**Kick-off: robotic lawn mower for small gardens**

DIY chains want a mower that looks after a lawn of up to 500 m² by itself, for owners who won't pay for a display or an app. It is an entry-level product, so cost weighs heavily in every choice. We make components on our own lines and tooling and will assemble it ourselves, 30,000 a year. Which processes and suppliers we use is open.

**Cutting.** 180 mm cutting width at 3,200 rpm. The owner sets the cut by hand, from 25 to 50 mm, in marked steps.

**Driving.** 0.2 m/s, and slopes of 30 per cent. It turns back at a boundary wire laid round the lawn and goes home when it rains.

**Power.** 18 V battery, 39 W mean draw, 1.15 hours on a charge. The charging station is a separate project and is fixed: the mower drives forwards onto two sprung fingers, 40 mm apart and 65 mm above the ground, which give 21 V and 2 A.

**Environment.** It lives outdoors all season, in sun, rain and wet clippings. Protection to IP44.

**Safety.** EN 50636-2-107 applies. There must be a stop control on top that anyone can find. Pressing it, or lifting the mower, must stop the blades within 2 s. Feet and fingers must be kept from the blades. A broken wire or a lost part in the stop circuit must not leave the mower running.

**Abuse.** The stop control takes 100 N and the height control 5 N m without damage.

**Size and mass.** It ships complete in our existing carton, 545 x 425 x 325 mm inside. One person carries it: 9 kg at most.

**Service.** Blades and battery are changed with hand tools, without taking off the covers. Our repair bench must be able to open everything else and close it again.

The designer's answer:

**What the lawn asks**

I start with the slope. At a mass of 7.8 kg, a 30 per cent climb takes 7.8 x 9.81 x 0.287 = 22 N. Drag in grass, at a tenth of the weight, adds 8 N. With 200 mm wheels, 30 N is 1.5 N m on each of two driven wheels, and 0.2 m/s is 19 rpm.

The energy is set too: 39 W for 1.15 h is 45 Wh. Five 18650 cells of 2.5 Ah in series would hold just that, so I take 3 Ah cells, which hold 54 Wh and leave a reserve.

For the cutter I compare a rigid bar with loose blades. A steel bar of 180 x 40 x 2 mm stores about 18 J at 3,200 rpm, all of which goes into a stone or a toe. A loose blade of 2.6 g carries under 1 J and swings back. I take three blades, pivoted 63.5 mm from the spindle and reaching 26 mm beyond their pivots, which sweep 180 mm.

**Four wheels round a disc**

The two driven wheels sit at the rear and steer by their difference in speed. The nose rides on castors, and the disc hangs between. A single castor would be cheaper, but I want the castors to sense lifting by dropping 6 mm, and a single one would stop the mower at every hollow. With two, the drives are cut at once only when both drop. They stand 64 mm either side of the middle, where their rollers swing past the blade guard with 8 mm to spare.

The gearmotors lie in line across the body. Each is 131 mm long from gearbox face to encoder, and their ends come within 20 mm of each other, so they largely set the width of 372 mm. I buy 42 mm planetary units: 4.5 N m against the 1.5 needed, and 22 rpm against 19, even at the 15 V of a nearly empty pack. The wheel's middle overhangs the gearbox by 27.5 mm. If two thirds of the weight rests on the drive wheels, as I estimate, each carries 25 N, which makes 0.7 N m and 4 MPa in the 12 mm shaft. The supplier must confirm that the gearbox's ball bearings take that, and their life.

**Keeping the dry part small**

I could seal the outer shell, but it has a long, curved seam and openings for dial, stop button and keypad. Instead, motors and boards sit in a tub with a flat rim, closed by a lid on one silicone gasket, squeezed from 4 to 3 mm by 16 screws. The covers outside only shed rain, and their joints may leak.

Tub and lid are glass-filled polypropylene with 3.5 mm walls, for stiffness along the gasket. The covers are 3 mm: ASA for the blue shell, which must keep its colour in the sun, and plain polypropylene for the black ones. At 30,000 a year all of these are injection moulded, so they have draft, even walls and bosses cored for thread-forming screws. The motors' collars in the tub need slides in the mould.

**Setting the height through a sealed floor**

Raising the whole body on its wheels would mean lifting 77 N and moving the drives. Moving only the cutter means lifting about 25 N, including the drag of a dry seal. The blade motor therefore stands in a cup that slides in a sleeve, kept from turning by keys. The dial turns an acetal drum, whose four lugs run in a four-start thread on the cup. Its lead of 33.3 mm gives the 25 mm of travel in 270 degrees. The lead angle is 7.7 degrees, a slope of 0.13, so friction of about 0.2 between the plastics holds it. A sprung ball marks four heights, 8.3 mm apart.

An EPDM wiper seals the cup where it passes the floor, and an O-ring seals the drum's stem in the lid. The motor drives the disc directly: 0.15 N m at 3,200 rpm is 50 W, with no gear to wear or seal.

A guard moves with the blades, and its rim stays 4 mm below them at every height except at a mouth in front. Fixed ribs stand at the sides. Behind the disc hangs a comb of 13 fins, whose gaps of about 11 mm are narrower than a 12 mm test finger.

**Stopping**

The stop button is a rocker hinged on the lid. Its two arms hold magnets over Hall switches that sit under the closed lid, so the stop needs no hole. A press lifts both magnets 6.5 mm. A closed switch means run, so a lost magnet or a broken core stops the mower. Either switch clears a latch that cuts all three motors. Magnets on the castor stems hold two more switches closed, and the latch also clears when both of these open. Lifting by one side opens only one, so if one alone stays open for 0.5 s, the controller stops all three motors until a key is pressed.

I give up a floating shell as a bump sensor. Collisions are read from wheel current, which I expect to rise from 0.24 to 0.6 A, and from a tilt sensor. That saves a suspension but feels light touches less well.

**Wiring, assembly and service**

The main board lies flat over the gearmotors. A board across the nose carries the boundary coils and lift switches, and a small one under the lid the stop switches. The blade motor's leads have slack for 25 mm of travel and run on the other side of the cutter from the nose ribbon. The charging leads enter through a grommet in the nose. Keypad and rain electrodes share one lead, with an M8 plug on the lid.

Assembly starts with the nose grommet and the castors in the tub. Wiper, sleeve and cutter unit go in from above, the guard from below, and the gearmotors through their collars from outside. Boards, gasket and lid follow, then the stop button and charging contacts. The covers are joined into one piece, plugged in, lowered and screwed on from below. Wheels, disc and battery come last. For repair, the order runs backwards.

**Against the brief**

- Cutting width and speed: met, 180 mm at 3,200 rpm, which the motor is ordered to reach at 15 V and full load. One rated at 18 V would give only 3,200 x 15/18 = 2,667 rpm there. Holding the speed on a nearly empty pack is to be tested.
- Height: met, 25 to 50 mm in four steps.
- Speed: met, 19 rpm needed and 22 available at 15 V, on a nearly empty pack. Motors rated at 18 V could fall to 22 x 15/18 = 18 rpm there. Both kinds of motor are therefore ordered to reach their speeds at 15 V, and draw 18/15 = 1.2 times the current. The controller holds the blades at 3,200 rpm, as a full pack of 21 V could drive them at 3,200 x 21/15 = 4,480 rpm.
- Slope: torque met three times over. Grip to be tested; it needs a coefficient of about 0.6 on wet grass. If the tyres fall short, their lugs must change.
- 500 m²: to be tested. In the 1.38 h of a new pack, one charge sweeps 0.2 x 0.18 x 4,968 s = 179 m² without overlap, so the lawn needs at least three charges. Once ageing has brought the pack down to 1.15 h, it sweeps 149 m² and the lawn needs four.
- Running time: to be tested. The 3 Ah cells hold 5 x 3.6 x 3 = 54 Wh, which is 1.38 h at 39 W. Cells of 2.5 Ah cost less, but 45 Wh / 39 W = 1.15 h leaves nothing in reserve for an ageing pack, or for the charging diode, which keeps the pack just short of its full 21 V. The reserve of 1 - 45/54 = 17% has to cover both ageing and diode, and how many charges it lasts is to be tested.
- Boundary wire and rain: to be tested.
- Station: met. The contacts are 20 mm wide, centred 40 mm apart, and reach from 50 to 84 mm above the ground, with the fingers at 65 mm.
- IP44: to be tested. The weak spot is the lid between screws up to 101 mm apart, where it bows and squeezes the gasket least. If it leaks, each tail corner needs a screw, as the front corners have.
- Sun: to be tested. The polypropylene, also in the blue hub covers, must be a UV-stabilised grade.
- EN 50636-2-107: not met until the tail's lift switches are in. The rest has to be worked through clause by clause.
- Stop control: met, a red cap of 48 x 75 mm on top, 9.5 mm above the cover's floor round it and about level with the ridges at its sides.
- Blade stop: missed when the mower is lifted by the tail, otherwise to be tested. Disc and blades have about 0.0003 kg m², so rated torque would stop them in 0.7 s, but braking by shorted windings fades with speed. How the bridges keep shorting them once the latch has cut the motor supply has to be worked out. When the mower is lifted by one side, the controller's wait of 0.5 s comes first, which makes 1.2 s and leaves 0.8 s for the fading. Lifting by the tail leaves the castors on the ground, so only the tilt sensor and the wheel currents can notice it. The tail needs two lift switches of its own that clear the latch when both open, since one alone would trip in every hollow; their place and cost have to be worked out. The controller must watch each of them as it does those at the castors.
- Reach of feet and fingers: to be tested with the standard's probes. The side ribs and the comb end 34 mm above the ground, so at the lowest cut only the moving guard stands beside the blades. In front, at the guard's mouth, there is only the nose wall, also 34 mm up; if a probe gets through, the mouth needs bars.
- Fault in the stop circuit: met for a lost magnet or an open core at the stop button. At one castor, either fault leaves the lift switch open for good, and the latch then clears only when the other castor drops. The controller therefore stops all motors when any one lift switch stays open for 0.5 s. In that time the mower covers 0.2 x 0.5 = 0.1 m, so a hollow that keeps a castor down for longer stops it too, and the owner has to start it again. How often that happens needs a trial on a real lawn, but the wait can't grow much: the 2 s for the blades, less 0.7 s of braking, leave 1.3 s at the very most.
- 100 N on the stop button: to be tested. The cap lands on a rib of the lid, which takes more than half of a press in the middle. At the cap's rear edge the hinge pins take about 84 N, so the test must press there too.
- 5 N m on the dial: to be tested. It puts 89 N on the end stop at 56 mm radius, and 17 MPa in the drum's hollow key.
- Carton: met, 475 x 372 x 228 mm in 545 x 425 x 325 mm.
- Mass: met, 7.8 kg of the 9 kg allowed.
- Service: met for the battery, behind four screws, and for the blades, each on one. Opening the rest is to be tested: the wheel covers' snap hooks have to be pushed in from behind the wheel.
- Cost: not costed, which must be done before release.

One more trade-off is the guard's mouth, about 155 mm wide for a 180 mm cut. Grass at the outer edges is bent by the rim before it meets the blades, and the finish there needs a trial on a real lawn.

The model that follows doesn't have the tail's lift switches yet, and they hold up its release.

design.py (build123d, millimetres) builds the pieces and their assembly, and ends with product, the parts list, where each made piece names the folder of its shop programs. Its other words: bodies: what moves as one, the first standing still; joins: how the copies of a body hold; joints: a tree, each at 0 in the pose drawn; stops: copies that meet at the end of a range; couples: gears, screws, belts and cables; followers: pushed along until they touch; rolls: how it runs on the floor; springs: their two ends; cables: drawn only; order: each copy with the way it comes from, and how far; show: about six seconds of the product at work; along: threaded on before the wire is fixed; yearly: how many are made in a year; spec: the ratings, loads, sizes and flows of such a product; lead: screwed in along its way; drives: what moves each axis. Part 1 of 3:

FILE: design.py
"""Robotic lawn mower: 18 V, 180 mm cut, two driven wheels, two castors. +x is the tail, the origin lies under the drive axle."""
import math
from functools import cache

from build123d import *


# ---- Walls and fixings
WALL = 3  # covers
TUB_WALL = 3.5  # chassis
CORNER, TUB_CORNER = WALL / 2, TUB_WALL / 2  # inside corners between walls; the outside of each has one wall more
ROOT, BURIED = 0.8, 0.03  # the round at the root of a rib or boss; how far a round runs out under the face where it crosses another
DRAFT = 1
SEAM = 0.6
SCREW_D, SCREW_L, SCREW_PILOT, SCREW_CLEAR, SCREW_BOSS = 3.9, 13, 3.1, 4.5, 8  # housing screws
SMALL_D, SMALL_L, SMALL_PILOT, SMALL_CLEAR, SMALL_BOSS = 2.9, 9.5, 2.3, 3.4, 6  # board screws
M4, M4_CLEAR, M5, M5_CLEAR = 4, 4.5, 5, 5.5
PILOT_DEPTH, SMALL_DEPTH = 12, 9
POST_D, POST_WALL = 13, 2  # hollow posts and screw wells

# ---- Lines of the skin: the corner points (x, y, z) of faired half outlines, from nose to tail
SHELL_EDGE = [(-339, 0, 131), (-337, 52, 131), (-320, 105, 131), (-287, 136, 131), (-250, 144, 131), (-223, 146, 131), (-203, 147, 132), (-184, 148, 133), (-158, 148, 135), (-137, 148, 138),
              (-118, 147, 160), (-96, 146, 187), (-54, 145, 208), (-12, 135, 205), (31, 114, 188), (58, 82, 186), (70, 56, 191), (74, 28, 193), (74, 0, 194)]
SHELL_CREST = [(-304, 0, 167), (-303, 33, 166), (-294, 67, 165), (-265, 89, 168), (-238, 96, 172), (-215, 99, 176), (-198, 100, 179), (-181, 101, 182), (-160, 102, 187), (-142, 103, 192),
               (-117, 104, 199), (-88, 105, 211), (-54, 102, 220), (-26, 94, 216), (1, 81, 208), (15, 58, 206), (22, 39, 208), (27, 20, 209), (28, 0, 210)]
SHELL_WINDOW = [(-281, 0, 161), (-280, 27, 161), (-267, 54, 161), (-248, 73, 166), (-228, 83, 172), (-211, 87, 176), (-195, 89, 178), (-179, 90, 181), (-161, 90, 185), (-143, 90, 189),
                (-119, 89, 195), (-90, 88, 203), (-56, 87, 211), (-27, 85, 210), (-5, 71, 205), (9, 53, 204), (15, 36, 205), (18, 17, 206), (19, 0, 206)]
SHELL_CROWN = [3, 3, 3, 4, 5, 6, 6, 6, 6, 5, 3, 2, 1, 1, 1, 1, 1, 1, 1]
SHELL_BEVEL_IN = [1.5] * 14 + [2, 4, 5, 5, 5]
SHELL_BEVEL_UP = [4] * 14 + [5, 7, 7, 7, 7]
LEDGE_DROP, LEDGE_WIDTH = 6, 21  # under the insert
INSERT_RIDGE = [(-195, 0, 209), (-193, 15, 209), (-187, 29, 209), (-178, 41, 209), (-167, 50, 209), (-157, 54, 209), (-148, 57, 209), (-139, 58, 209), (-128, 57, 210), (-117, 56, 211),
                (-102, 54, 212), (-83, 52, 215), (-53, 50, 218), (-29, 49, 217), (-7, 46, 213), (3, 41, 209), (6, 28, 209), (6, 13, 209), (6, 0, 209)]
INSERT_RIM = [7, 7, 7, 6, 4, 3, 2, 2, 2, 2, 2, 2, 1, 1, 1, 1, 1, 1, 1]
INSERT_SWELL = [12, 12, 12, 10, 8, 6, 5, 4, 4, 4, 3, 2, 2, 2, 2, 1, 1, 1, 1]
INSERT_HOLLOW = [-12, -12, -11, -10, -8, -6, -5, -4, -3, -2, -1, 1, 1, 1, 1, 1, 1, 1, 1]
INSERT_FLOOR, INSERT_GAP = 207.5, 1
SKIRT_BOTTOM, SKIRT_CREASE, SKIRT_LEAN = 42, 97, 5.5
SKIRT_PLAN = [(-360, 0), (-359, 66), (-338, 132), (-297, 166), (-254, 174), (-223, 176), (-203, 178), (-184, 179), (-159, 182), (-139, 183),
              (-119, 183), (-95, 183), (-54, 185), (-5, 178), (50, 150), (90, 105), (104, 69), (109, 35), (110, 0)]
SKIRT_BAND_Z = [106] * 5 + [104, 117, 127] + [128] * 11
SKIRT_BAND_OUT = [3, 3, 4, 5, 6, 6, 4, 3, 2, 2, 3, 4, 5, 5, 5, 5, 5, 5, 5]
SKIRT_LEDGE = [4] * 6 + [6, 8] + [9] * 11
SKIRT_FLANGE = [5] * 10 + [8, 20] + [21] * 7
ARCH_R, ARCH_LEAN, ARCH_WALL_X, ARCH_WALL_Y = 113, 3.5, -118, 136
BODY_SEAM_X, TAIL_SEAM = -58, 98
TAIL_FOOT = [(-5, 147), (50, 138), (94, 113), (118, 76), (127, 36), (127, 0)]
TAIL_FLANK = [(-6, 145, 150), (48, 135, 150), (92, 109, 150), (116, 74, 150), (124, 35, 150), (124, 0, 150)]
TAIL_SHOULDER = [(-8, 142, 176), (42, 127, 168), (79, 98, 165), (96, 68, 169), (102, 32, 175), (102, 0, 176)]
TAIL_FLANGE = 21
TAIL_ARCH_X, TAIL_ARCH_Z, TAIL_ARCH_R = -22, 101, 93
CHAMFER_OUTER = [(97, 0, 175), (96, 40, 173), (89, 78, 170), (89, 99, 161), (92, 104, 128), (95, 107, 90), (97, 108, 50), (102, 50, 20), (104, 0, 20)]
CHAMFER_INNER = [(102, 0, 150), (101, 37, 150), (97, 67, 148), (95, 83, 142), (97, 86, 120), (101, 88, 90), (105, 90, 58), (110, 44, 36), (112, 0, 36)]
PANEL_EDGE = [(106, 0, 146), (105, 35, 146), (101, 65, 144), (99, 80, 139), (101, 82, 119), (105, 84, 90), (109, 86, 60), (114, 42, 39), (116, 0, 39)]
PANEL_X, PANEL_R, PANEL_LEAN = 114, 340, 10
FIELD_CELLS, FIELD_PITCH, FIELD_BAR, FIELD_Z, FIELD_H, FIELD_DEEP = 8, 17.4, 1.6, 116, 16, 0.7
KEY_X0, KEY_X1, KEY_W, KEY_Z = 35, 62, 76, 199.5
KEY_T, KEY_D, KEY_Y, KEY_CORNER = 0.6, 11, (-26, -11, 11, 26), 1.2
CHEEK_AT, CHEEK_SIZE, CHEEK_BOW, CHEEK_LEAN = (45, 0, 206.7), (44, 134), 330, 8.5
KEY_TAIL_X, KEY_SOCKET = KEY_X0 + 5, (10, 20, 10)

# ---- Drive wheels
WHEEL_R, TREAD_R, COVER_R, WHEEL_W, WHEEL_Y = 100, 93, 85, 35, 151
AXLE_Z = WHEEL_R
LUGS, LUG_ROOT, LUG_TIP = 18, 13, 5.5
BAR_W, BAR_FROM = 21, 31
BAR_ANGLE = {-1: 187, 1: 167}  # left and right wheel, from the top toward the tail
RIM_R = 88.5
WEB_LOW, WEB_HIGH, WHEEL_WALL, WHEEL_RIBS = 5, 19, 3.5, 12
HOOK_R, HOOK_T, HOOK_W, HOOK_BARB = 79.5, 1.6, 10, 0.7
GEAR_D, GEAR_L, CAN_L, ENCODER_L, GEAR_FACE = 42, 50, 67, 14, 141
GEAR_PCD, GEAR_BOSS_H, SEAL_OD, SEAL_W = 35, 2.5, 22, 7
SHAFT_D, SHAFT_ROUND, SHAFT_HEX, SHAFT_L = 12, 11, 10, 30
COLLAR_Y, COLLAR_D, MOUNT_T, MOUNT_DX, MOUNT_DZ = 114, 49.5, 3.5, 26, 18

BASIN_X0, BASIN_X1, BASIN_W, BASIN_R, BASIN_DRAFT = -305, 78, 200, 35, 1.5
DECK_Z, FLOOR_HIGH, FLOOR_LOW, STEP_X = 131, 84, 58, -33
LIP_Z, LIP_IN, LIP_END, SHELF_Z, DECK_IN = 34, 4.5, -251, 84, 12
DECK_ROUND = [TUB_CORNER + TUB_WALL] * 3 + [3] * 16  # the deck's edge: smaller at the sides, where no wall hangs from it
STEP_ROUND = 8  # at the foot of the step in the tub's floor
FOOT_Z, FOOT_X0, GRIP_Z, GRIP_TOP, GRIP_BOTTOM = 62, 48, 83, 116, 130
TAIL_CORNERS = [(104, 83), (100, 87), (94, 106), (77, 122), (38, 137)]
SIDE_GUARD_X, SIDE_GUARD_Y, WING_X, WING_Y, GRIP_RIB_Y = (-240, -60), 129, -66, 76, 67
FINS, FIN_PITCH, FIN_X = 13, 13, (-30, -4)  # the comb that keeps fingers from the blades at the rear
LINER_Y, LINER_TOP = 119.5, [(-129, 135), (-112, 162), (-92, 178), (-60, 184), (0, 184), (22, 174), (36, 155), (42, 135)]  # the inner wall of each wheel arch
BAY_X, BAY_Y = 38, 107  # room for the motor mounts
GASKET_W, GASKET_H, GASKET_AT, LID_Z = 4, 4, 1.3, 135
LID_SIDE_SCREWS = [(-315, 35), (-245, 110), (-175, 110), (-110, 110), (-46, 110), (46, 110), (88, 18)]
LID_CORNER_R, LID_CORNER_ANGLE, LID_EAR = BASIN_R + 10, 125, 13  # a screw in each front corner holds the flat end of the lid down on the gasket
LID_DOME_X, LID_DOME_Z, LID_TOWER_Z, LID_TOWER_R = -120, 170, 184, 49
TURRET_X, TURRET_W, TURRET_Z = (-83, 42), 96, 181  # it carries the stop button
SHELL_POSTS = [(-270, 114, 138), (-208, 121, 148), (-140, 121, 161)]  # x, y, seat
SKIRT_BOSSES = [(-335, 72), (-272, 152)]
TAIL_POST = (91.5, 44, 143)
SKIRT_WELLS = [(-72, 133, 190)]
TAIL_WELLS = [(-15, 123, 193), (46, 73, 181)]
INSERT_WELLS = [(-250, 48, 153), (-160, 77, 176), (-56, 74, 197), (-16, 61, 194)]
PACK_X, PACK_SIZE, PACK_PLUG, PACK_Z, PACK_PLAY, PAD_T = 46, (36, 74, 60), (7, 12, 8), 63, 3, 3
HATCH_SCREWS, HATCH_SIZE, HATCH_GAP, HATCH_SEAL_T, HATCH_RIM = [(30, 51), (62, 51)], (54, 116), 2, 3, 16
PCB_T = 1.6
MAIN_AT, MAIN_SIZE, MAIN_HOLES, MAIN_NOTCH, MAIN_RESTS = (5, 0, 134), (110, 164), [(-47, 72), (45, 72), (-47, 26)], (22, 20), [(50, 33)]
PLUGS = {"phases": (-47, -52), "halls": (-47, -38), "stop": (-47, 0), "nose": (-47, 40), "charge": (-47, 56), "pack": (41, -24), "cover": (5, 0), "wheel": (5, 70)}  # on the main board
PLUG_HEIGHTS = {"phases": 16.5, "pack": 16.5, "charge": 9.8, "wheel": 9.8, "halls": 8, "stop": 8, "nose": 8, "cover": 8}  # JST VH, XH and PH, mated
NOSE_PLUG, STOP_PLUG = (9, 18), (0, 0)
NOSE_AT, NOSE_SIZE, NOSE_HOLES = (-277, 0, 118), (32, 156), [(0, 36)]
STOP_BOARD_Z, STOP_BOARD_SIZE, STOP_BOARD_HOLES = TURRET_Z - TUB_WALL - 1.5 - PCB_T, (20, 58), [(0, 14)]
CONTACT_Y, CONTACT_W, CONTACT_T, CONTACT_SCREW_X, CONTACT_X, CONTACT_DROP = 20, 20, 0.8, -337, -350.7, 34
DOCK_W, DOCK_Z = 76, 76  # the notch for the station's fingers
GROMMET_HOLE = 12
SOCKET_AT, SOCKET_THREAD, SOCKET_MATE, SOCKET_TAIL, SOCKET_FACE = (-95, 48, LID_DOME_Z), 10, 8, 15, 3  # M8 connector for the cover's leads
PLUG_BEND, PLUG_ARM, PLUG_ANGLE, RING_GROOVE = 14, 22, 150, 1.15
COMB_X, BLADE_LEADS, BLADE_LEAD_Z = -92, [(3.4, -78), (2.6, -70)], 112  # diameter and y
RIBBON_Y, RIBBON_Z, CORE_D, CORE_PITCH, NOSE_COMB_X = 68, 120, 1.3, 2, -180
CHARGE_D, CHARGE_APART, CHARGE_Y, CHARGE_Z = 1.8, 1.2, 80, 110
VENT_AT = (-25, 14, TURRET_Z - TUB_WALL)  # over the buzzer

# ---- Castors
CASTOR_X, CASTOR_Y, TRAIL, CASTOR_DROP = -277, 64, 18, 6
ROLLER_R, ROLLER_W, AXLE_D, FORK_W, FORK_GAP = 28, 22, 6, 31, 24
FORK_NOSE, FORK_UNDER, FORK_TOP, STEM_D = 11, 59, 69, 8
SPRING_SEAT, SLINGER, SHROUD_Z, SPACER_D = 63.2, (16, 8.4, 1.6), 64.5, 12  # the slinger is an ISO 7089 M8 washer
BEARING_OD, BEARING_W, BEARING_Z, TOWER_D = 22, 7, (73, 95), 27  # 608 bearings
STEM_TOP, MAGNET, KEEPER_R = 111, (6, 4), 15.5
TOWER_TOP, CAP_TOP, CAP_GRIP, CAP_TIGHT = BEARING_Z[1] + BEARING_W, 117, 7, 0.3
STEM_CLIP, AXLE_CLIP = (7, 14, 0.9), (5, 11, 0.7)  # DIN 6799: groove, outside, thickness

# ---- Height unit and cutter, drawn at the highest cut
DIAL_X, BEZEL_R, BEZEL_TOP, KNOB_R, KNOB_SHOULDER, KNOB_DOME, KNOB_TOP, GRIP_W, GRIP_NOSE = -137, 51, 211, 32, 216, 219.5, 228, 17, 3
CUT_HIGH, HEIGHT_TRAVEL, DIAL_TURN, HEIGHTS = 50, 25, 270, 4
RAMP_R, RAMP_W, RAMP_GAP = 47, (8, 1), 15  # the scale's arcs, which narrow with the cut
LEAD, STARTS = HEIGHT_TRAVEL * 360 / DIAL_TURN, 4  # left-hand thread
CUP_R, CREST_R, CUP_Z0, CUP_Z1, CUP_FLOOR = 38, 41, 80, 172, 3
CREST_W, FLANK, THREAD_Z0, COLLAR_Z = 2.2, 30, 133, 116.5
KEY_R, KEY_WIDTH, KEY_H = 47, 6, 12
SLEEVE_BORE, SLEEVE_Z1, EAR_Z, EAR_R, WIPER_T, WIPER_FITTED, WIPER_R, WIPER_HELD_R = 41.3, 131, 99, 53, 2, 1.5, 44.4, 41
BEAD_R, BEAD_TIP, BEAD_ROOT = (WIPER_HELD_R + WIPER_R) / 2, 1, 1.8  # a narrow bead under the sleeve presses the wiper on the tub's floor
REGISTER_R, REGISTER_H = 44.65, 6  # the ring on the tub's floor that centres wiper and sleeve
DRUM_TOP, DRUM_FLANGE_R, LUG_Z, STEM_OD, STEM_Z1 = 179, 54, 138, 20, 212
GLAND_D, GLAND_W, GLAND_LEAD, GLAND_ANGLE, GLAND_EDGE, GLAND_TOP = 23.3, 2.8, 2, 20, 0.5, 190  # the lid's seat for the drum's 2 mm O-ring, with a lead-in to ISO 3601-2
GLAND_Z = LID_TOWER_Z - TUB_WALL + GLAND_LEAD  # where the lead-in ends, and the drum's collar holds the ring
SPLINE_CORE, SPLINE_R, SPLINE_W, SPLINES, SOCKET_WALL = 12, 9, 3, (0, 110, 250), 2.5
DETENT_R, BALL_D, DETENT_DEEP, DETENT_SEAT = 49, 6, 1.2, 109
STOP_LUG_R, STOP_LUG_HALF = 58, 3
BEZEL_SCREW_R, SEAT_Z = 43, 197
MOTOR_D, MOTOR_L, MOTOR_PCD, SPINDLE_D, SPINDLE_SEAT, SPINDLE_FLAT = 57, 62, 38, 8, 10, 3.5
MOTOR_PILOT, MOTOR_PEG, LIMITER_D = 19, 3, 6
FACE_RINGS, FACE_RING_CORD, FACE_GROOVE_W, FACE_GROOVE_DEEP = (23, 49), 2, 2.8, 1.5  # O-rings inside and outside the blade motor's screws
HUB_Z0, HUB_FLANGE, HUB_Z1, HUB_D, HUB_FLANGE_D, HUB_PILOT, HUB_PCD = 58, 7, 72, 20, 38, 14, 28
DISC_R, DISC_T, PIVOT_R, GUARD_R, GUARD_T = 75, 3, 63.5, 99, 3
GUARD_TOP, GUARD_LOW, MOUTH_X, MOUTH_Z = CUP_Z0 - 0.4, CUT_HIGH - 4, -60, CUT_HIGH + 3  # the rim reaches under the blades, but for a mouth that lets the grass in
GUARD_SCREW_R, GUARD_SCREW_ANGLES, GUARD_SEAT = 31.5, (70, 180, 290), 70  # spaced to go on one way only
NUT_HOLE, NUT_L = 5.6, 8  # for an M4 heat-set insert, 6.3 over its knurl
BLADES, BLADE_L, BLADE_W, BLADE_T, BLADE_EYE, SHOULDER_D, SHOULDER_L = 3, 35, 18, 0.6, 9, 6, 1
DISC_UNDER = CUT_HIGH + SHOULDER_L

# ---- Stop button and rain sensor
STOP_X, STOP_SIZE, STOP_R, STOP_FOOT, STOP_TOP, STOP_DRAFT = -53, (48, 75), 12, 204, 217, 7
STOP_PLAY, STOP_SWING = 0.7, 0.9  # round the button, and more ahead of it
ROCKER_X, ROCKER_Z, ROCKER_Y, ROCKER_PIN, STOP_ANGLE = -20, 195, 23.5, 5, 8
CRADLE_Y, ROCKER_SCREW_Y, ROCKER_SEAT = 27.2, 38, ROCKER_Z + ROCKER_PIN / 2 + 0.2
STOP_SPRING_Y, SPIGOT_D, STOP_MAGNET_X, MAGNET_FLOOR = 12, 9.6, 26, 1.1
RAIN_X, RAIN_SIZE, RAIN_TOP, PIN_Y, PIN_D, PIN_L = -13.5, (24, 60), 210, (-9, -18), 2, 16
RAIN_SCREW_Y = (1.5, 15)


def tan(degrees):
    return math.tan(math.radians(degrees))


def polar(r, degrees):
    return r * math.cos(math.radians(degrees)), r * math.sin(math.radians(degrees))


def both(spots):
    """Each place on the left and on the right."""
    return [(x, side * y, *rest) for x, y, *rest in spots for side in (-1, 1)]


# ---- Faired lines and the skins between them
def ring(points, z=None):
    return [Vector(p) if z is None else Vector(*tuple(p)[:2], z) for p in points]


def each(value, line):
    return value if isinstance(value, list) else [value] * len(line)


def padded(line):
    return [Vector(line[1].X, -line[1].Y, line[1].Z), *line, Vector(line[-2].X, -line[-2].Y, line[-2].Z)]


def headings(line):
    p = padded(line)
    return [((c - b).normalized() + (b - a).normalized()).normalized() for a, b, c in zip(p, p[1:], p[2:])]


def inset(line, amount, rise=0):
    """The line moved toward the middle in plan, and up."""
    return [p + Vector(t.Y, -t.X, 0).normalized() * d + Vector(0, 0, h) for p, t, d, h in zip(line, headings(ring(line, 0)), each(amount, line), each(rise, line))]


def between(a, b, share):
    return [p + (q - p) * share for p, q in zip(a, b)]


def normals(a, b, line):
    """Into the body, on the band that rises from a to b."""
    return [t.cross(q - p).normalized() for p, q, t in zip(a, b, headings(line))]


def bowed(*lines, count=6):
    """Lines along the curve that the given ones steer."""
    def at(share, rest):
        return rest[0] if len(rest) == 1 else at(share, [between(a, b, share) for a, b in zip(rest, rest[1:])])
    return [at(k / (count - 1), lines) for k in range(count)]


def sunk(lines, depth):
    """The inner lines of a profile, moved into the wall and mitred."""
    out = []
    for a, b, c in zip(lines, lines[1:], lines[2:]):
        out.append([p + (m + n) * (depth / max(1 + m.dot(n), 0.8)) for p, m, n in zip(b, normals(a, b, b), normals(b, c, b))])
    return out


def corner_points(a, b, c, along, radius):
    """Five points on the round that takes the place of the corner b, seen along a heading."""
    u, v = (p - b - along * (p - b).dot(along) for p in (a, c))
    reach = radius / tan(u.get_angle(v) / 2)
    start, end = b + (a - b) * (reach / u.length), b + (c - b) * (reach / v.length)
    peak, weight = b + (start + end - b * 2) * 0.05, math.sin(math.radians(u.get_angle(v) / 2))
    shares = [((1 - s) ** 2, 2 * s * (1 - s) * weight, s * s) for s in (0, 0.25, 0.5, 0.75, 1)]
    return [(start * i + peak * j + end * k) / (i + j + k) for i, j, k in shares]


def eased(a, b, c, radius):
    """The two steps that round the crease b, between the lines a and c: up to the round, and along it."""
    first, *rest = (list(line) for line in zip(*map(corner_points, a, b, c, headings(b), each(radius, b))))
    return [first, rest]


def rail(line):
    p = padded(line)
    ends = [(p[0] + p[1] * 4 + p[2]) / 6, (p[-3] + p[-2] * 4 + p[-1]) / 6]
    poles = [ends[0], ends[0] + (p[2] - p[0]) / 6, *line[1:-1], ends[1] - (p[-1] - p[-3]) / 6, ends[1]]
    return Edge.make_bspline(poles, [0] * 3 + list(range(len(line))) + [len(line) - 1] * 3, 3)


def hull(*steps, closed=False):
    """A symmetric solid through lines, creased at each step; a step that is several lines is smooth. Open ends are flat and get a cap."""
    last, faces = steps[0], []
    for step in (*steps[1:], *steps[:closed]):
        lines = [last, *(step if isinstance(step[0], list) else [step])]
        faces += Shell.make_loft([Wire([rail(line)]) for line in lines], len(lines) == 2).faces()
        last = lines[-1]
    faces += [face.mirror(Plane.XZ) for face in faces]
    if not closed:
        faces += [Face(Wire([rail(line), rail(line).mirror(Plane.XZ)])) for line in (steps[0], last)]
    return Solid(Shell(faces))


def backward(steps):
    """The same steps from the last line to the first."""
    lists = [step if isinstance(step[0], list) else [step] for step in steps]
    return [lists[-1][-1], *([*now[-2::-1], before[-1]] for before, now in zip(lists[-2::-1], lists[:0:-1]))]


def shrunk(line, share, z):
    middle = (line[0].X + line[-1].X) / 2
    return [Vector(middle + (p.X - middle) * share, p.Y * share, z) for p in line]


def beneath(steps, reach=140, cap=None):
    """All that lies under a skin, and under the level of its lower edge as far as reach."""
    edge = inset(steps[0], 0, 0.4)
    far = inset(edge, -reach)
    return hull(ring(far, min(p.Z for p in far) - 60), far, edge, *steps[1:], *([cap] if cap else []))


def shell_lines(depth):
    edge, crest, window = ring(SHELL_EDGE), ring(SHELL_CREST), ring(SHELL_WINDOW)
    bevel = inset(edge, SHELL_BEVEL_IN, SHELL_BEVEL_UP)
    middle = between(bevel, crest, 0.5)
    crown = [p - n * 2 * h for p, n, h in zip(middle, normals(bevel, crest, middle), SHELL_CROWN)]
    well = inset(window, 0.3, -LEDGE_DROP)
    lines = sunk([edge, *bowed(bevel, crown, crest, count=5), window, well], depth)
    lip, foot, ledge = inset(window, -depth, -depth * 0.75), inset(well, -depth, -depth), inset(window, LEDGE_WIDTH, -LEDGE_DROP - depth)
    hem, skin = inset(edge, depth * 1.1), [lines[0], lines[1:5], lip]
    if depth == WALL:  # the underside's creases are rounded
        rise, ridge = eased(*lines[3:5], lip, WALL)
        skin = [*eased(hem, *lines[:2], CORNER), [*lines[1:4], rise], ridge, *eased(lines[4], lip, foot, CORNER)]
    return [hem, *skin, *eased(lip, foot, ledge, CORNER + depth), ledge]


def insert_lines(depth):
    window, ridge = ring(SHELL_WINDOW), ring(INSERT_RIDGE)
    edge, rim = inset(window, INSERT_GAP, -3.5), inset(window, INSERT_GAP + 0.3, INSERT_RIM)
    swell, hollow = inset(between(rim, ridge, 0.3), 0, INSERT_SWELL), inset(between(rim, ridge, 0.85), 0, INSERT_HOLLOW)
    floor = inset(ridge, [4] * 10 + [5, 7, 8, 8, 7, 5, 4, 4, 4])
    lines = sunk([edge, *bowed(rim, swell, hollow, ridge, count=7), ring(floor, INSERT_FLOOR)], depth)
    return [inset(edge, depth), lines[0], lines[1:], ring(inset(floor, -depth * 0.3), INSERT_FLOOR - depth)]


def body_top():
    return inset(ring(SHELL_EDGE), 0, -SEAM)


def skirt_lines(depth):
    bottom, top = ring(SKIRT_PLAN, SKIRT_BOTTOM), body_top()
    crease = inset(bottom, SKIRT_LEAN, SKIRT_CREASE - SKIRT_BOTTOM)
    band = inset(ring(top, 0), [-d for d in SKIRT_BAND_OUT], SKIRT_BAND_Z)
    ledge = inset(band, [-d for d in SKIRT_LEDGE], -1.5)
    return [inset(bottom, depth), *sunk([bottom, crease, ledge, band, top], depth), inset(top, depth * 0.95, -depth), inset(top, SKIRT_FLANGE, -depth)]


def tail_lines(depth):
    top = body_top()
    front = len(top) - len(TAIL_FOOT)
    foot = ring(inset(top, -4)[:front] + ring(TAIL_FOOT), TAIL_SEAM)
    flank, shoulder = between(foot, top, 0.4)[:front] + ring(TAIL_FLANK), between(foot, top, 0.7)[:front] + ring(TAIL_SHOULDER)
    lines = bowed(foot, flank, shoulder, top, count=8)
    under = inset(top, [depth * k for k in [1] * front + [0.7, 0.5, 0.3, 0.3, 0.3, 0.3]], -depth)
    return [inset(foot, depth), [*sunk(lines, depth), under], inset(top, TAIL_FLANGE, -depth)]


def walled(lines):
    """The wall between the outer and the inner skin."""
    return hull(*lines(0), *backward(lines(WALL)), closed=True)


@cache
def under_shell(depth=WALL / 2):
    return beneath(shell_lines(depth), cap=shrunk(ring(SHELL_WINDOW), 0.3, 185))


@cache
def under_insert(depth=WALL / 2):
    return beneath(insert_lines(depth))


@cache
def under_skirt(depth=WALL / 2):
    return beneath(skirt_lines(depth), cap=shrunk(ring(SHELL_EDGE), 0.3, 160))


def panel_room(depth):
    """All that lies ahead of the tail's bowed panel."""
    lean = Plane((PANEL_X, 0, TAIL_SEAM), x_dir=(0, 1, 0), z_dir=(-tan(PANEL_LEAN), 0, 1))
    return Solid.make_cylinder(PANEL_R - depth, 500, lean.offset(-200)).translate(lean.y_dir * PANEL_R)


def chamfer_room(depth):
    """All that lies ahead of the tail's chamfer and of the step up to its panel."""
    outer, inner, edge = [[p - Vector(depth * 1.05, 0, 0) for p in ring(line)] for line in (CHAMFER_OUTER, CHAMFER_INNER, PANEL_EDGE)]
    wide, narrow = between(inner, outer, 4), between(inner, edge, 3)
    return hull([Vector(-380, p.Y * 1.1, p.Z) for p in wide], wide, inner, narrow, [Vector(140, p.Y, p.Z) for p in narrow])


@cache
def tail_body(depth):
    """The tail as one solid, a little deeper than its seam."""
    foot, *rest = tail_lines(depth)
    skin = hull(inset(foot, -0.2, -8), foot, *rest, shrunk(ring(SHELL_EDGE), 0.3, 160 - depth))
    return (skin & chamfer_room(depth)) & panel_room(depth)


# ---- Plain forms
def block(x0, x1, y0, y1, z0, z1):
    return Solid.make_box(x1 - x0, y1 - y0, z1 - z0, Plane((x0, y0, z0)))


def peg(x, y, z0, z1, d, draft=DRAFT):
    """A round that is d across at z1 and widens toward z0."""
    base, plane = d / 2 + abs(z1 - z0) * tan(draft), Plane((x, y, z0), z_dir=(0, 0, 1 if z1 > z0 else -1))
    return Solid.make_cone(base, d / 2, abs(z1 - z0), plane) if draft else Solid.make_cylinder(d / 2, abs(z1 - z0), plane)


def slab(x, size, r, z0, z1, draft=DRAFT, grow=0, y=0):
    """A rounded block that has its size at z0 and narrows toward z1."""
    with BuildPart() as form:
        for z, out in ((z0, grow), (z1, grow - abs(z1 - z0) * tan(draft))):
            with BuildSketch(Plane((x, y, z))):
                RectangleRounded(size[0] + 2 * out, size[1] + 2 * out, r + out)
        loft(ruled=True)
    return form.part


def outline(profile):
    """A polygon; a third number rounds that corner."""
    with BuildSketch() as shape:
        Polygon(*(corner[:2] for corner in profile), align=None)
        for x, y, radius in (corner for corner in profile if len(corner) > 2):
            fillet(shape.vertices().sort_by_distance((x, y, 0))[0], radius)
    return shape.sketch


def turned(*profile, angle=360):
    """A profile of (radius, z) revolved about z."""
    with BuildPart() as form:
        with BuildSketch(Plane.XZ):
            add(outline(profile))
        revolve(axis=Axis.Z, revolution_arc=angle)
    return form.part


def across(width, *profile):
    """A profile of (x, z) drawn out evenly to both sides."""
    with BuildPart() as form:
        with BuildSketch(Plane.XZ):
            add(outline(profile))
        extrude(amount=width / 2, both=True)
    return form.part


def wedge(low, high):
    """Two flat outlines (z, points) with parallel sides, joined by plane faces."""
    a, b = ([Vector(*p, z) for p in points] for z, points in (low, high))
    sides = [[a[k - 1], a[k], b[k], b[k - 1]] for k in range(len(a))]
    return Solid(Shell([Face(Wire.make_polygon(corners)) for corners in (a, b, *sides)]))


def crowned(form, radius):
    """The form with its top edge rounded."""
    return form.fillet(radius, form.edges().group_by(Axis.Z)[-1])


def blended(base, radius, *forms):
    """The forms joined to the base, with a round at their roots."""
    whole = base.fuse(*forms)
    return whole.fillet(radius, new_edges(base, *forms, combined=whole))


def stack(*levels):
    """Flat outlines (z, points), joined by straight faces."""
    return Solid.make_loft([Wire.make_polygon([(*p, z) for p in points]) for z, points in levels], True)


def oblong(x0, x1, half):
    return [(x0, -half), (x1, -half), (x1, half), (x0, half)]


def clipped(solids, room):
    return Compound(solids).intersect(room).solids()


def wells(spots, room):
    """Screw wells that hang under a flange: the cups, and what is cut out of them."""
    cups = clipped([peg(x, y, z + 30, z - WALL, POST_D) for x, y, z in spots], room)
    return cups, [peg(x, y, z + 30, z, POST_D - 2 * POST_WALL) for x, y, z in spots] + [peg(x, y, z - 4, z + 1, SCREW_CLEAR, 0) for x, y, z in spots]


def pilot(x, y, z, end, d=SCREW_PILOT):
    """The cored hole for a tapping screw that enters at z."""
    return peg(x, y, end, z - (1 if end > z else -1), d + 0.1, -0.55)


def bosses(spots, room):
    """Screw bosses that hang from a skin, and their holes, cored up to the wall."""
    tops = [max(p.Z for p, _ in room.find_intersection_points(Axis((x, y, z), (0, 0, 1)))) for x, y, z in spots]
    return (clipped([peg(x, y, top + 12, z, SCREW_BOSS, 0.6) for (x, y, z), top in zip(spots, tops)], room),
            [pilot(x, y, z, max(top - WALL / 2, z + PILOT_DEPTH)) for (x, y, z), top in zip(spots, tops)])


def basin(grow, z0, z1, draft=0):
    return slab((BASIN_X0 + BASIN_X1) / 2, (BASIN_X1 - BASIN_X0, BASIN_W), BASIN_R, z0, z1, draft, grow)


def sideways(side, y):
    """A place on the drive axle whose z points outward."""
    return Location((0, side * y, AXLE_Z), (-90 * side, 0, 0))


def on_board(at, holes):
    return [(at[0] + x, at[1] + y) for x, y in both(holes)]


BASIN_CORNER = (BASIN_X0 + BASIN_R, BASIN_W / 2 - BASIN_R)
LID_SCREWS = [*LID_SIDE_SCREWS, tuple(centre + out for centre, out in zip(BASIN_CORNER, polar(LID_CORNER_R, LID_CORNER_ANGLE)))]
BEZEL_SCREWS = [(DIAL_X + polar(BEZEL_SCREW_R, a)[0], polar(BEZEL_SCREW_R, a)[1]) for a in (60, 180, 300)]
RAIN_SCREWS = [(RAIN_X, y) for y in RAIN_SCREW_Y]
SLEEVE_SCREWS = [polar(EAR_R, 45 + 90 * k) for k in range(4)]
MOTOR_SCREWS, GEAR_SCREWS = ([polar(circle / 2, 45 + 90 * k) for k in range(4)] for circle in (MOTOR_PCD, GEAR_PCD))
GUARD_SCREWS = [polar(GUARD_SCREW_R, angle) for angle in GUARD_SCREW_ANGLES]
ROCKER_SCREWS, STOP_SPRINGS, STOP_MAGNETS = (both([spot]) for spot in ((ROCKER_X, ROCKER_SCREW_Y), (STOP_X, STOP_SPRING_Y), (STOP_MAGNET_X, ROCKER_Y)))
MOUNT_SCREWS = [(i * MOUNT_DX, k * MOUNT_DZ) for i in (-1, 1) for k in (-1, 1)]
KEEPERS = both([(CASTOR_X - KEEPER_R, CASTOR_Y)])  # a screw and washer keep each lower castor bearing in its seat
SHELL_BOSSES = both(SHELL_POSTS + SKIRT_WELLS + TAIL_WELLS)


# ---- Covers
def key_recess(grow):
    recess = slab((KEY_X0 + KEY_X1) / 2 + 14, (KEY_X1 - KEY_X0 + 30, KEY_W + 3), 6, KEY_Z - grow, KEY_Z + 20, -16, grow * 0.8)
    return recess.fillet(KEY_CORNER + grow, recess.edges().group_by(Axis.Z)[0])


def key_cheeks():
    """On both sides of the keypad the skin rises in a low, bowed step."""
    bow = peg(0, 0, -30, 30, 2 * CHEEK_BOW, 0).moved(Location((0, 0, -CHEEK_BOW), (0, 90, 0)))
    return (slab(0, CHEEK_SIZE, 18, -10, 1, 45) & bow).moved(Location(CHEEK_AT, (0, CHEEK_LEAN, 0)))


def make_shell():
    cups, cup_holes = wells(both(INSERT_WELLS), under_shell())
    posts, pilots = bosses(SHELL_BOSSES, under_shell())
    backing = clipped([key_recess(WALL).solid() & block(0, KEY_X1 + 4, -70, 70, 150, 250)], under_shell())
    with BuildPart() as shell:
        add(walled(shell_lines))
        add(key_cheeks() - under_shell(), clean=False)
        add(key_cheeks().translate((0, 0, -WALL - 0.4)) & under_shell(), mode=Mode.SUBTRACT, clean=False)
        add([*cups, *posts, *backing], clean=False)
        add([*cup_holes, *pilots, key_recess(0)], mode=Mode.SUBTRACT, clean=False)
        add(slab(KEY_TAIL_X, (3, 14), 1, KEY_Z - 5, KEY_Z + 1, 0), mode=Mode.SUBTRACT, clean=False)  # slot for the keypad's tail
    return shell.part


def stop_opening(grow=0):
    """The stop button stands free in it; rain falls through and runs off the lid."""
    return slab(STOP_X - STOP_SWING / 2, (STOP_SIZE[0] + STOP_SWING, STOP_SIZE[1]), STOP_R, INSERT_FLOOR - WALL - 1, INSERT_FLOOR + 1, -DRAFT, STOP_PLAY + grow)


def make_top_insert():
    posts, pilots = bosses(both(INSERT_WELLS), under_insert())
    seats = BEZEL_SCREWS + RAIN_SCREWS
    holes = [(DIAL_X, 0, 2 * (SPLINE_R + SOCKET_WALL + 2)), *((x, y, SMALL_CLEAR) for x, y in seats), *((RAIN_X, y, 5) for y in PIN_Y)]
    with BuildPart() as insert:
        add(hull(*backward(insert_lines(0)), *insert_lines(WALL)))
        add([*posts, *(peg(x, y, INSERT_FLOOR - WALL + 1, SEAT_Z - WALL, SMALL_BOSS + 4.6) for x, y in seats)], clean=False)
        add([*pilots, stop_opening(), *(peg(x, y, INSERT_FLOOR + 1, SEAT_Z, SMALL_BOSS + 0.6) for x, y in seats)], mode=Mode.SUBTRACT, clean=False)
        add([peg(x, y, SEAT_Z - 5, INSERT_FLOOR + 2, d, 0) for x, y, d in holes], mode=Mode.SUBTRACT, clean=False)
    return insert.part


def front_arch(grow=0):
    """The skirt's cut round the wheels; toward the ground its front edge runs on as a leaning tangent."""
    r = ARCH_R + grow
    with BuildPart() as arch:
        with BuildSketch(Plane.XZ):
            with BuildLine():
                bow = CenterArc((0, AXLE_Z), r, 0, 180 - ARCH_LEAN)
                Polyline(bow @ 1, ((bow @ 1).X - (bow @ 1).Y * tan(ARCH_LEAN), 0), (r, 0), bow @ 0)
            make_face()
        extrude(amount=260, both=True)
    return arch.part


def behind_seam(gap):
    return across(600, (BODY_SEAM_X + gap - 2, 0), (400, 0), (400, 300), (BODY_SEAM_X + gap + 1, 300))


def dock_notch(grow=0):
    return stack((SKIRT_BOTTOM - 5, oblong(-420, -345, DOCK_W / 2 + 4 + grow)), (DOCK_Z + grow, oblong(-420, -345, DOCK_W / 2 + grow)))


def make_front_skirt():
    cups, cup_holes = wells(both(SKIRT_WELLS), under_skirt())
    posts, pilots = bosses([(x, y, SHELF_Z) for x, y in both(SKIRT_BOSSES)], under_skirt())
    foot, head = SKIRT_BOTTOM + 1, DECK_Z + 35
    ends = [stack(*((z, [(ARCH_WALL_X - 1 - t, side * y), (ARCH_WALL_X - 1 + t, side * y), (ARCH_WALL_X - 1 + t, side * 200), (ARCH_WALL_X - 1 - t, side * 200)])
                    for z, t, y in ((foot, 0.7, ARCH_WALL_Y + 3), (head, 1.95, ARCH_WALL_Y + 0.6)))) for side in (-1, 1)]
    with BuildPart() as skirt:
        add(walled(skirt_lines))
        add([front_arch(), behind_seam(-SEAM / 2)], mode=Mode.SUBTRACT, clean=False)
        add([*cups, *posts, *clipped(ends, under_skirt())], clean=False)
        add([*cup_holes, *pilots, dock_notch()], mode=Mode.SUBTRACT, clean=False)
    return skirt.part


def tail_arch(grow=0):
    with BuildPart() as arch:
        with BuildSketch(Plane.XZ):
            with Locations((TAIL_ARCH_X, TAIL_ARCH_Z)):
                Circle(TAIL_ARCH_R + grow)
            Polygon((-120, 60), (TAIL_ARCH_X + TAIL_ARCH_R + 5 + grow, 60), (TAIL_ARCH_X + TAIL_ARCH_R - 0.9 + grow, TAIL_ARCH_Z + 12), (-120, TAIL_ARCH_Z + 12), align=None)
        extrude(amount=260, both=True)
    return arch.part


def make_rear_body():
    cups, cup_holes = wells(both(TAIL_WELLS), tail_body(WALL / 2))
    posts, pilots = bosses(both([TAIL_POST]), tail_body(WALL / 2))
    opening = inset(body_top(), TAIL_FLANGE - 0.5)
    cells = [block(90, 130, y - (FIELD_PITCH - FIELD_BAR) / 2, y + (FIELD_PITCH - FIELD_BAR) / 2, FIELD_Z - FIELD_H / 2, FIELD_Z + FIELD_H / 2) - panel_room(FIELD_DEEP)
             for y in ((k - (FIELD_CELLS - 1) / 2) * FIELD_PITCH for k in range(FIELD_CELLS))]
    with BuildPart() as body:
        add(tail_body(0))
        add(behind_seam(SEAM / 2) & block(-200, 200, -200, 200, TAIL_SEAM + SEAM, 280), mode=Mode.INTERSECT, clean=False)
        add(tail_body(WALL), mode=Mode.SUBTRACT, clean=False)
        add([tail_arch(), hull(ring(opening, 120), ring(opening, 240))], mode=Mode.SUBTRACT, clean=False)
        add([*cups, *posts], clean=False)
        add([*cup_holes, *pilots, *cells], mode=Mode.SUBTRACT, clean=False)
    return body.part


def ramp(k):
    """The raised arc between two heights."""
    step = DIAL_TURN / (HEIGHTS - 1)
    angles = [-(k * step + a) for a in (RAMP_GAP, step / 2, step - RAMP_GAP)]
    with BuildPart() as arc:
        with BuildSketch(Plane.XY.offset(BEZEL_TOP - 1)):
            with BuildLine():
                outer = ThreePointArc(*(polar(RAMP_R, a) for a in angles))
                inner = ThreePointArc(*(polar(RAMP_R - RAMP_W[0] - (RAMP_W[0] - RAMP_W[1]) * a / DIAL_TURN, a) for a in angles))
                Line(outer @ 0, inner @ 0)
                Line(outer @ 1, inner @ 1)
            make_face()
        extrude(amount=1.25)
    return arc.part


def make_dial_bezel():
    top, over_flange, under = BEZEL_TOP, INSERT_FLOOR + 1.9, INSERT_FLOOR + 1
    with BuildPart() as bezel:
        add(turned((KNOB_R + 0.5, over_flange), (KNOB_R + 4, over_flange), (KNOB_R + 4.5, under), (BEZEL_R - 2.2, under), (BEZEL_R - 2, INSERT_FLOOR), (BEZEL_R, INSERT_FLOOR), (BEZEL_R - 0.1, top - 1.4),
                   (BEZEL_R - 1, top - 0.7), (KNOB_R + 6, top), (KNOB_R + 0.5, top)))
        add([*(ramp(k) for k in range(HEIGHTS - 1)), *(peg(x - DIAL_X, y, under + 0.5, SEAT_Z, SMALL_BOSS) for x, y in BEZEL_SCREWS)])
        add([pilot(x - DIAL_X, y, SEAT_Z, SEAT_Z + SMALL_DEPTH + 1, SMALL_PILOT) for x, y in BEZEL_SCREWS], mode=Mode.SUBTRACT)
        with BuildSketch(Plane.XY.offset(top - 1)):  # a tick for each cutting height
            with PolarLocations(KNOB_R + 11, HEIGHTS):
                Rectangle(8, 1.4)
        extrude(amount=2, mode=Mode.SUBTRACT)
    return bezel.part


def splined(grow, z0, z1):
    """The dial's key: a core with three splines, spaced to go in one way only. It has its size at z1 and widens toward z0."""
    more = abs(z1 - z0) * tan(0.6)
    spline = stack(*((z, oblong(2, SPLINE_R + out, SPLINE_W / 2 + out)) for z, out in ((z0, grow + more), (z1, grow))))
    return peg(0, 0, z0, z1, SPLINE_CORE + 2 * grow, 0.6).fuse(*(spline.rotate(Axis.Z, angle) for angle in SPLINES))


def make_dial_knob():
    flange, shoulder, dome = INSERT_FLOOR + 1.6, KNOB_SHOULDER, KNOB_DOME
    pointed = lambda x0, x1, half: [(x0, -half), (x1 - GRIP_NOSE, -half), (x1, GRIP_NOSE - half), (x1, half - GRIP_NOSE), (x1 - GRIP_NOSE, half), (x0, half)]
    grip = lambda t: stack(*((z - t * (z > dome), pointed(-KNOB_R + a + t, KNOB_R - a - t - b, GRIP_W / 2 - c - t))
                             for z, a, b, c in ((shoulder - 2 - t, 2, 0, -0.5), (KNOB_TOP - 2, 3, 0, 0), (KNOB_TOP, 6.5, 3, 1.2))))
    hollow = turned((0, SEAT_Z - 2), (KNOB_R - 2, SEAT_Z - 2), (KNOB_R - 2.5, shoulder - 2.2), (KNOB_R - 5, shoulder - 1.7), (KNOB_R - 9, shoulder - 0.1), (GRIP_W / 2 + 3, dome - 2.6), (0, dome - 2.3)) + grip(2.8)
    ribs = [stack((shoulder - 3, oblong(x - 0.6, x + 0.6, GRIP_W / 2 - 1)), (KNOB_TOP - 1.5, oblong(x - 0.8, x + 0.8, GRIP_W / 2 - 1))) for x in (-22, -16, 16, 22)]
    with BuildPart() as knob:
        add(turned((0, INSERT_FLOOR + 0.1), (KNOB_R + 3.5, INSERT_FLOOR + 0.1), (KNOB_R + 3.45, flange), (KNOB_R, flange), (KNOB_R - 0.4, shoulder - 1), (KNOB_R - 1.5, shoulder), (KNOB_R - 5, shoulder + 0.6),
                   (KNOB_R - 9, shoulder + 2.2), (GRIP_W / 2 + 3, dome - 0.3), (0, dome)))
        add(grip(0))
        add(hollow, mode=Mode.SUBTRACT)
        add(ribs)
        add((splined(SOCKET_WALL, KNOB_TOP, SEAT_Z) - splined(0, SEAT_Z - 1, KNOB_TOP + 1)) & hollow)  # the socket for the drum's key
        with BuildSketch(Plane.XY.offset(KNOB_TOP - 0.4)):  # the pointer
            Polygon((KNOB_R - 11, 0), (KNOB_R - 17, 5), (KNOB_R - 17, 2.2), (KNOB_R - 22, 2.2), (KNOB_R - 22, -2.2), (KNOB_R - 17, -2.2), (KNOB_R - 17, -5), align=None)
        extrude(amount=1, mode=Mode.SUBTRACT)
    return knob.part


def finger_top():
    """The upper edge of a rocker arm, from the button's rim over the pivot to the magnet."""
    rim, tip = STOP_X + STOP_SIZE[0] / 2, TURRET_Z + MAGNET_FLOOR + MAGNET[1] + 1.9
    return [(rim, STOP_FOOT), (rim + 2, ROCKER_Z + 5), (ROCKER_X, ROCKER_Z + ROCKER_PIN / 2 + 0.3), (ROCKER_X + 13, ROCKER_Z - 1), (STOP_MAGNET_X - 7, tip), (STOP_MAGNET_X - 3.6, tip)]


def make_stop_button():
    """A rocker: its two arms rest their magnets on the lid, and a press anywhere on the cap lifts both."""
    under, edge = STOP_TOP - WALL, finger_top()
    tip, reach = edge[-1], ROCKER_SCREW_Y - SCREW_BOSS / 2 - 0.4
    arm = across(6, (STOP_X - 14, under + 1), (edge[0][0] - 3.4, under + 1), (edge[0][0] - 1.2, STOP_FOOT + 4), *edge, (tip[0], TURRET_Z + 1), (ROCKER_X + 13, TURRET_Z + 2), (ROCKER_X - 4, ROCKER_Z - 8),
                 (ROCKER_X - 16, ROCKER_Z - 1), (STOP_X - 14, under - 4))
    arm &= stack((TURRET_Z, oblong(-99, 99, 1.1)), (under + 1, oblong(-99, 99, 1.44)))
    pin = turned((0, 0), (ROCKER_PIN / 2, 0), (ROCKER_PIN / 2, reach - ROCKER_Y - 0.4), (ROCKER_PIN / 2 - 0.4, reach - ROCKER_Y), (0, reach - ROCKER_Y))
    with BuildPart() as button:
        add(slab(STOP_X, STOP_SIZE, STOP_R, STOP_FOOT, STOP_TOP, STOP_DRAFT))
        chamfer(button.edges().group_by(Axis.Z)[-1], 2.5)
        add(crowned(slab(STOP_X, STOP_SIZE, STOP_R, STOP_FOOT - 1, under, STOP_DRAFT + 2, -2.1), CORNER), mode=Mode.SUBTRACT)
        add(slab(STOP_X - STOP_SIZE[0] / 2 + 0.7, (1.5, 6), 0.5, STOP_FOOT, STOP_FOOT + 2))  # a flat for the gate
        add([arm.translate((0, side * ROCKER_Y, 0)) for side in (-1, 1)])
        fillet(button.edges(Select.NEW).filter_by(lambda edge: edge.center().Z > STOP_FOOT + 1), 0.5)
        add([pin.moved(Location((ROCKER_X, side * ROCKER_Y, ROCKER_Z), (-90 * side, 0, 0))) for side in (-1, 1)])
        add([*(peg(x, y, tip[1], TURRET_Z, MAGNET[0] + 3.4) for x, y in STOP_MAGNETS), *(peg(x, y, under + 1, under - 4, SPIGOT_D - 0.4, 3) for x, y in STOP_SPRINGS)])
        add([*(peg(x, y, tip[1] + 1, TURRET_Z + MAGNET_FLOOR, MAGNET[0] + 0.1, 0.6) for x, y in STOP_MAGNETS), *(peg(x, y, under - 5, under, SPIGOT_D - 3.6) for x, y in STOP_SPRINGS)], mode=Mode.SUBTRACT)
    return button.part


def make_rain_pad():
    r = RAIN_SIZE[0] / 2 - 1
    with BuildPart() as pad:
        add(slab(0, RAIN_SIZE, r, INSERT_FLOOR, RAIN_TOP, 3))
        add(slab(0, RAIN_SIZE, r, RAIN_TOP - 0.5, RAIN_TOP + 1, -3, grow=-2), mode=Mode.SUBTRACT)
        add([peg(0, y, RAIN_TOP - 2, SEAT_Z, SMALL_BOSS) for y in RAIN_SCREW_Y])
        add([peg(0, y, RAIN_TOP - 2, INSERT_FLOOR - 2, 4.4) for y in PIN_Y])
        add([pilot(0, y, SEAT_Z, SEAT_Z + SMALL_DEPTH + 1, SMALL_PILOT) for y in RAIN_SCREW_Y], mode=Mode.SUBTRACT)
        add([peg(0, y, SEAT_Z, RAIN_TOP + 1, PIN_D + 0.1, 0) for y in PIN_Y], mode=Mode.SUBTRACT)
    return pad.part


def electrode_profile():
    return [(0, -PIN_L), (PIN_D / 2 - 0.3, -PIN_L), (PIN_D / 2, 0.5 - PIN_L), (PIN_D / 2, 0), (1.7, 0), (1.7, 1.6), (1.3, 2), (0, 2)]


def make_rain_electrode():
    with BuildPart() as pin:
        add(turned(*electrode_profile()))
    return pin.part


def make_keypad():
    with BuildPart() as keypad:
        with BuildSketch():
            RectangleRounded(KEY_X1 - KEY_X0, KEY_W, 4)
        extrude(amount=KEY_T)
        with Locations(*((1, y, KEY_T) for y in KEY_Y)):
            Cone(KEY_D / 2, KEY_D / 2 - 1, 0.4, align=(Align.CENTER, Align.CENTER, Align.MIN))
    return keypad.part


def make_keypad_socket():
    """The moulded end of the cover's lead: it seals round the slot and takes the keypad's tail."""
    with BuildPart() as socket:
        Box(*KEY_SOCKET, align=(Align.CENTER, Align.CENTER, Align.MAX))
        fillet(socket.edges().filter_by(Axis.Z), 2)
    return socket.part


# ---- Drive wheels: z points outward from the inner face
def lug(way):
    """A lug of the outer (1) or the inner (-1) row."""
    mid, root = WHEEL_W / 2, TREAD_R - 1.5
    section = lambda top, less: [(root, -LUG_ROOT / 2 + less), (top, -LUG_TIP / 2 + less), (top, LUG_TIP / 2 - less), (root, LUG_ROOT / 2 - less)]
    return stack((mid - way * 3, section(TREAD_R - 1, 0.3)), (mid, section(WHEEL_R, 0)), (mid + way * (mid - 2), section(WHEEL_R - 0.3, 0.35)), (mid + way * (mid - 0.4), section(WHEEL_R - 1.8, 0.8)))


def bar(z0, z1, grow, draft=DRAFT):
    """The radial bar that keys the hub cover: its size at z1, wider toward z0."""
    return slab(BAR_FROM + 50, (100, BAR_W), BAR_W / 2 - 0.5, z1, z0, -draft, grow)

def web_profile(lift):
    return [(9, WEB_LOW + lift), (57.3 - lift * 0.43, WEB_LOW + lift), (71.3 - lift * 0.43, WEB_HIGH + lift), (COVER_R - 1, WEB_HIGH + lift)]


RIM_PROFILE = [(RIM_R - 0.2, 0), (RIM_R, WHEEL_W / 2 - 3), (RIM_R + 1, WHEEL_W / 2 - 1), (RIM_R + 1, WHEEL_W / 2 + 1), (RIM_R, WHEEL_W / 2 + 3), (RIM_R - 0.2, WHEEL_W)]


def wheel_underside():
    """All that lies behind the wheel's web and behind the middle of its rim."""
    half = WHEEL_WALL / 2
    hub = [(0, GEAR_FACE + SHAFT_L - WHEEL_Y + half), (7.5, GEAR_FACE + SHAFT_L - WHEEL_Y + half), (7.5, WEB_LOW + half)]
    return turned((0, -60), *hub, *web_profile(half)[1:3], (COVER_R + 2, WEB_HIGH + half), (COVER_R + 2, WHEEL_W / 2), (200, WHEEL_W / 2), (200, -60))


def make_tyre():
    with BuildPart() as tyre:
        add(turned(*RIM_PROFILE, (TREAD_R - 1.3, WHEEL_W), (TREAD_R - 0.5, WHEEL_W - 0.8), (TREAD_R, WHEEL_W / 2), (TREAD_R - 0.5, 0.8), (TREAD_R - 1.3, 0)).rotate(Axis.Z, 5))
        add([lug(way).rotate(Axis.Z, 360 / LUGS * (k + (way > 0) / 2)) for way in (-1, 1) for k in range(LUGS)], clean=False)
    return tyre.part


def make_drive_wheel():
    seat, hub_top = WHEEL_W - WALL, GEAR_FACE + SHAFT_L - WHEEL_Y + WHEEL_WALL
    low, high, inner, outer = web_profile(0), web_profile(WHEEL_WALL), WHEEL_WALL / 2, WHEEL_WALL * 1.5
    dish = turned((4, WEB_LOW + 1.5), *web_profile(1.5)[1:3], (COVER_R + 1.5, WEB_HIGH + 1.5), (COVER_R + 1.5, WHEEL_W + 1), (4, WHEEL_W + 1))
    spans = [(8, BAR_FROM + 1)] + [(62 if k % 2 else 8, RIM_R) for k in range(1, WHEEL_RIBS)]
    ribs = [wedge((WEB_LOW, oblong(r0 - 0.4, r1, 1.25)), (seat, oblong(r0 + 1, r1, 0.95))).rotate(Axis.Z, 360 / WHEEL_RIBS * k) for k, (r0, r1) in enumerate(spans)]
    key, under_cover = bar(0, WHEEL_W - 0.1, 0) & dish, block(0, 100, -20, 20, 0, seat - 0.3)
    with BuildPart() as wheel:
        add(turned((M5_CLEAR / 2, 2), (8.8, 2), (*low[0], inner), (*low[1], outer), (*low[2], inner), (COVER_R + 0.1, WEB_HIGH, inner), (COVER_R + 0.4, 0), *RIM_PROFILE, (COVER_R + 0.45, WHEEL_W),
                   (COVER_R + 0.25, WEB_HIGH + WHEEL_WALL, inner), (*high[2], outer), (*high[1], inner), (*high[0], inner), (8.7, hub_top), (M5_CLEAR / 2, hub_top)).rotate(Axis.Z, 15))
        add(key & under_cover)
        fillet(wheel.edges(Select.NEW).filter_by(lambda edge: edge.center().Z < seat - 1), 1.4)
        add(key - under_cover)
        add(clipped(ribs, dish))
        fillet(wheel.edges(Select.NEW).filter_by(lambda edge: edge.center().Z < WEB_HIGH + 2), ROOT)
        add(crowned(bar(-1, seat, -WALL), CORNER) & crowned(peg(0, 0, -2, seat, 2 * COVER_R - 5), CORNER).rotate(Axis.Z, 90), mode=Mode.SUBTRACT)
        with BuildSketch(Plane.XY.offset(hub_top - WHEEL_WALL)):  # socket for the 10 mm hexagon
            RegularPolygon(SHAFT_HEX / 2 + 0.05, 6, major_radius=False)
        extrude(amount=-WEB_HIGH, taper=-0.55, mode=Mode.SUBTRACT)
        with BuildSketch(Plane.XY.offset(WEB_HIGH - 1)):  # windows for the cover's hooks
            with PolarLocations(HOOK_R - 1.9, 4, 45):
                Rectangle(4, HOOK_W + 0.2)
        extrude(amount=WHEEL_WALL + 2, taper=-1, mode=Mode.SUBTRACT)
    return wheel.part


def make_hub_cover():
    """The hooks lie on the axes, and the notch at 45 degrees."""
    seat, catch = WHEEL_W - WALL, WEB_HIGH - 0.1
    hook = across(HOOK_W, (HOOK_R - HOOK_T - 0.3, seat + 1), (HOOK_R - HOOK_T + 0.1, catch - 3), (HOOK_R - 0.4, catch - 3), (HOOK_R + HOOK_BARB, catch - 0.6), (HOOK_R + HOOK_BARB, catch), (HOOK_R, catch), (HOOK_R, seat + 1))
    hook &= stack((catch - 4, oblong(60, 90, HOOK_W / 2 - 0.5)), (seat + 2, oblong(60, 90, HOOK_W / 2 - 0.05)))
    with BuildPart() as cover:
        add(turned((0, seat), (COVER_R, seat), (COVER_R - 0.1, WHEEL_W - 0.6), (COVER_R - 1, WHEEL_W + 0.2), (0, WHEEL_W + 0.2)))
        with PolarLocations(0, 4):
            add(hook)
        add(bar(seat - 1, WHEEL_W + 1, 0.35).rotate(Axis.Z, 45), mode=Mode.SUBTRACT)
    return cover.part


def nose_hull(depth):
    """The tub's outer wall under the skirt, up to the deck."""
    plan, deck = ring(SKIRT_PLAN, 0), inset(ring(SHELL_EDGE, 0), DECK_IN + depth)
    lean = SKIRT_LEAN / (SKIRT_CREASE - SKIRT_BOTTOM)
    low, shelf = LIP_Z - depth, SHELF_Z - depth
    lip, knee, foot, top = inset(plan, LIP_IN + depth - depth * lean, low), inset(plan, LIP_IN + depth + (shelf - LIP_Z) * lean, shelf), inset(deck, -1.5, shelf), inset(deck, 0, DECK_Z - depth)
    edge = [r + (TUB_CORNER - r) * depth / TUB_WALL for r in DECK_ROUND]
    return hull(lip, *eased(lip, knee, foot, TUB_CORNER + TUB_WALL - depth), *eased(knee, foot, top, TUB_CORNER + depth), *eased(foot, top, inset(top, 10), edge))


def tail_plan(back, z):
    shifts = [(0.97, 0.25), (0.95, 0.3), (0.85, 0.6), (0.55, 0.85), (0, 1)]
    panel, step, crease, flank, end = [(x - back * i, y - back * k) for (x, y), (i, k) in zip(TAIL_CORNERS, shifts)]
    with BuildSketch(Plane.XY.offset(z)) as plan:
        with BuildLine():
            Polyline(panel, step, crease)
            ThreePointArc(crease, flank, end)
            mirror(about=Plane.XZ)
            ThreePointArc((panel[0], -panel[1]), (PANEL_X - back, 0), panel)
            Line((end[0], -end[1]), end)
        make_face()
    return plan.sketch.face().outer_wire()


def tail_hull(depth):
    """The tub's outer wall at the tail: the feet, the step that the rear body stands on, and the rise to the deck."""
    foot, seam, root, top, deck = (Vector(depth + back, 0, z - depth) for back, z in ((-0.7, FOOT_Z), (0, TAIL_SEAM), (3.65, TAIL_SEAM), (12, DECK_Z), (20, DECK_Z)))
    turn = lambda a, b, c, radius: corner_points(a, b, c, Vector(0, 1, 0), radius)
    knee, cove, edge = turn(foot, seam, root, TUB_CORNER) if depth == TUB_WALL else [seam], turn(seam, root, top, TUB_CORNER), turn(root, top, deck, TUB_WALL - depth / 2)
    feet, *rest = (Solid.make_loft([tail_plan(p.X, p.Z) for p in run], len(run) == 2) for run in ([foot, knee[0]], knee, cove, [cove[-1], edge[0]], edge) if len(run) > 1)
    return feet.fuse(*rest)


def low_block(lift):
    """What the cutter and the castors take from under the basin."""
    floor, top = FLOOR_LOW + lift, FLOOR_HIGH + lift
    return across(400, (-400, 0), (0, 0), (0, floor), (STEP_X + lift + 0.7, floor, STEP_ROUND - lift), (STEP_X + lift, top, TUB_CORNER + lift), (-400, top))


def basin_body(depth):
    top, floor = DECK_Z + depth * 2, FLOOR_LOW + depth
    with BuildPart() as body:
        with BuildSketch(Plane(((BASIN_X0 + BASIN_X1) / 2, 0, top), x_dir=(1, 0, 0), z_dir=(0, 0, -1))):
            RectangleRounded(BASIN_X1 - BASIN_X0 - 2 * depth, BASIN_W - 2 * depth, BASIN_R - depth)
        extrude(amount=top - floor, taper=BASIN_DRAFT)
        add(low_block(depth), mode=Mode.SUBTRACT)
        fillet(body.edges().filter_by_position(Axis.Z, 0, FLOOR_HIGH + depth + 1).sort_by(Axis.X)[0], TUB_CORNER + TUB_WALL - depth)  # it runs all round the floor
    return body.part
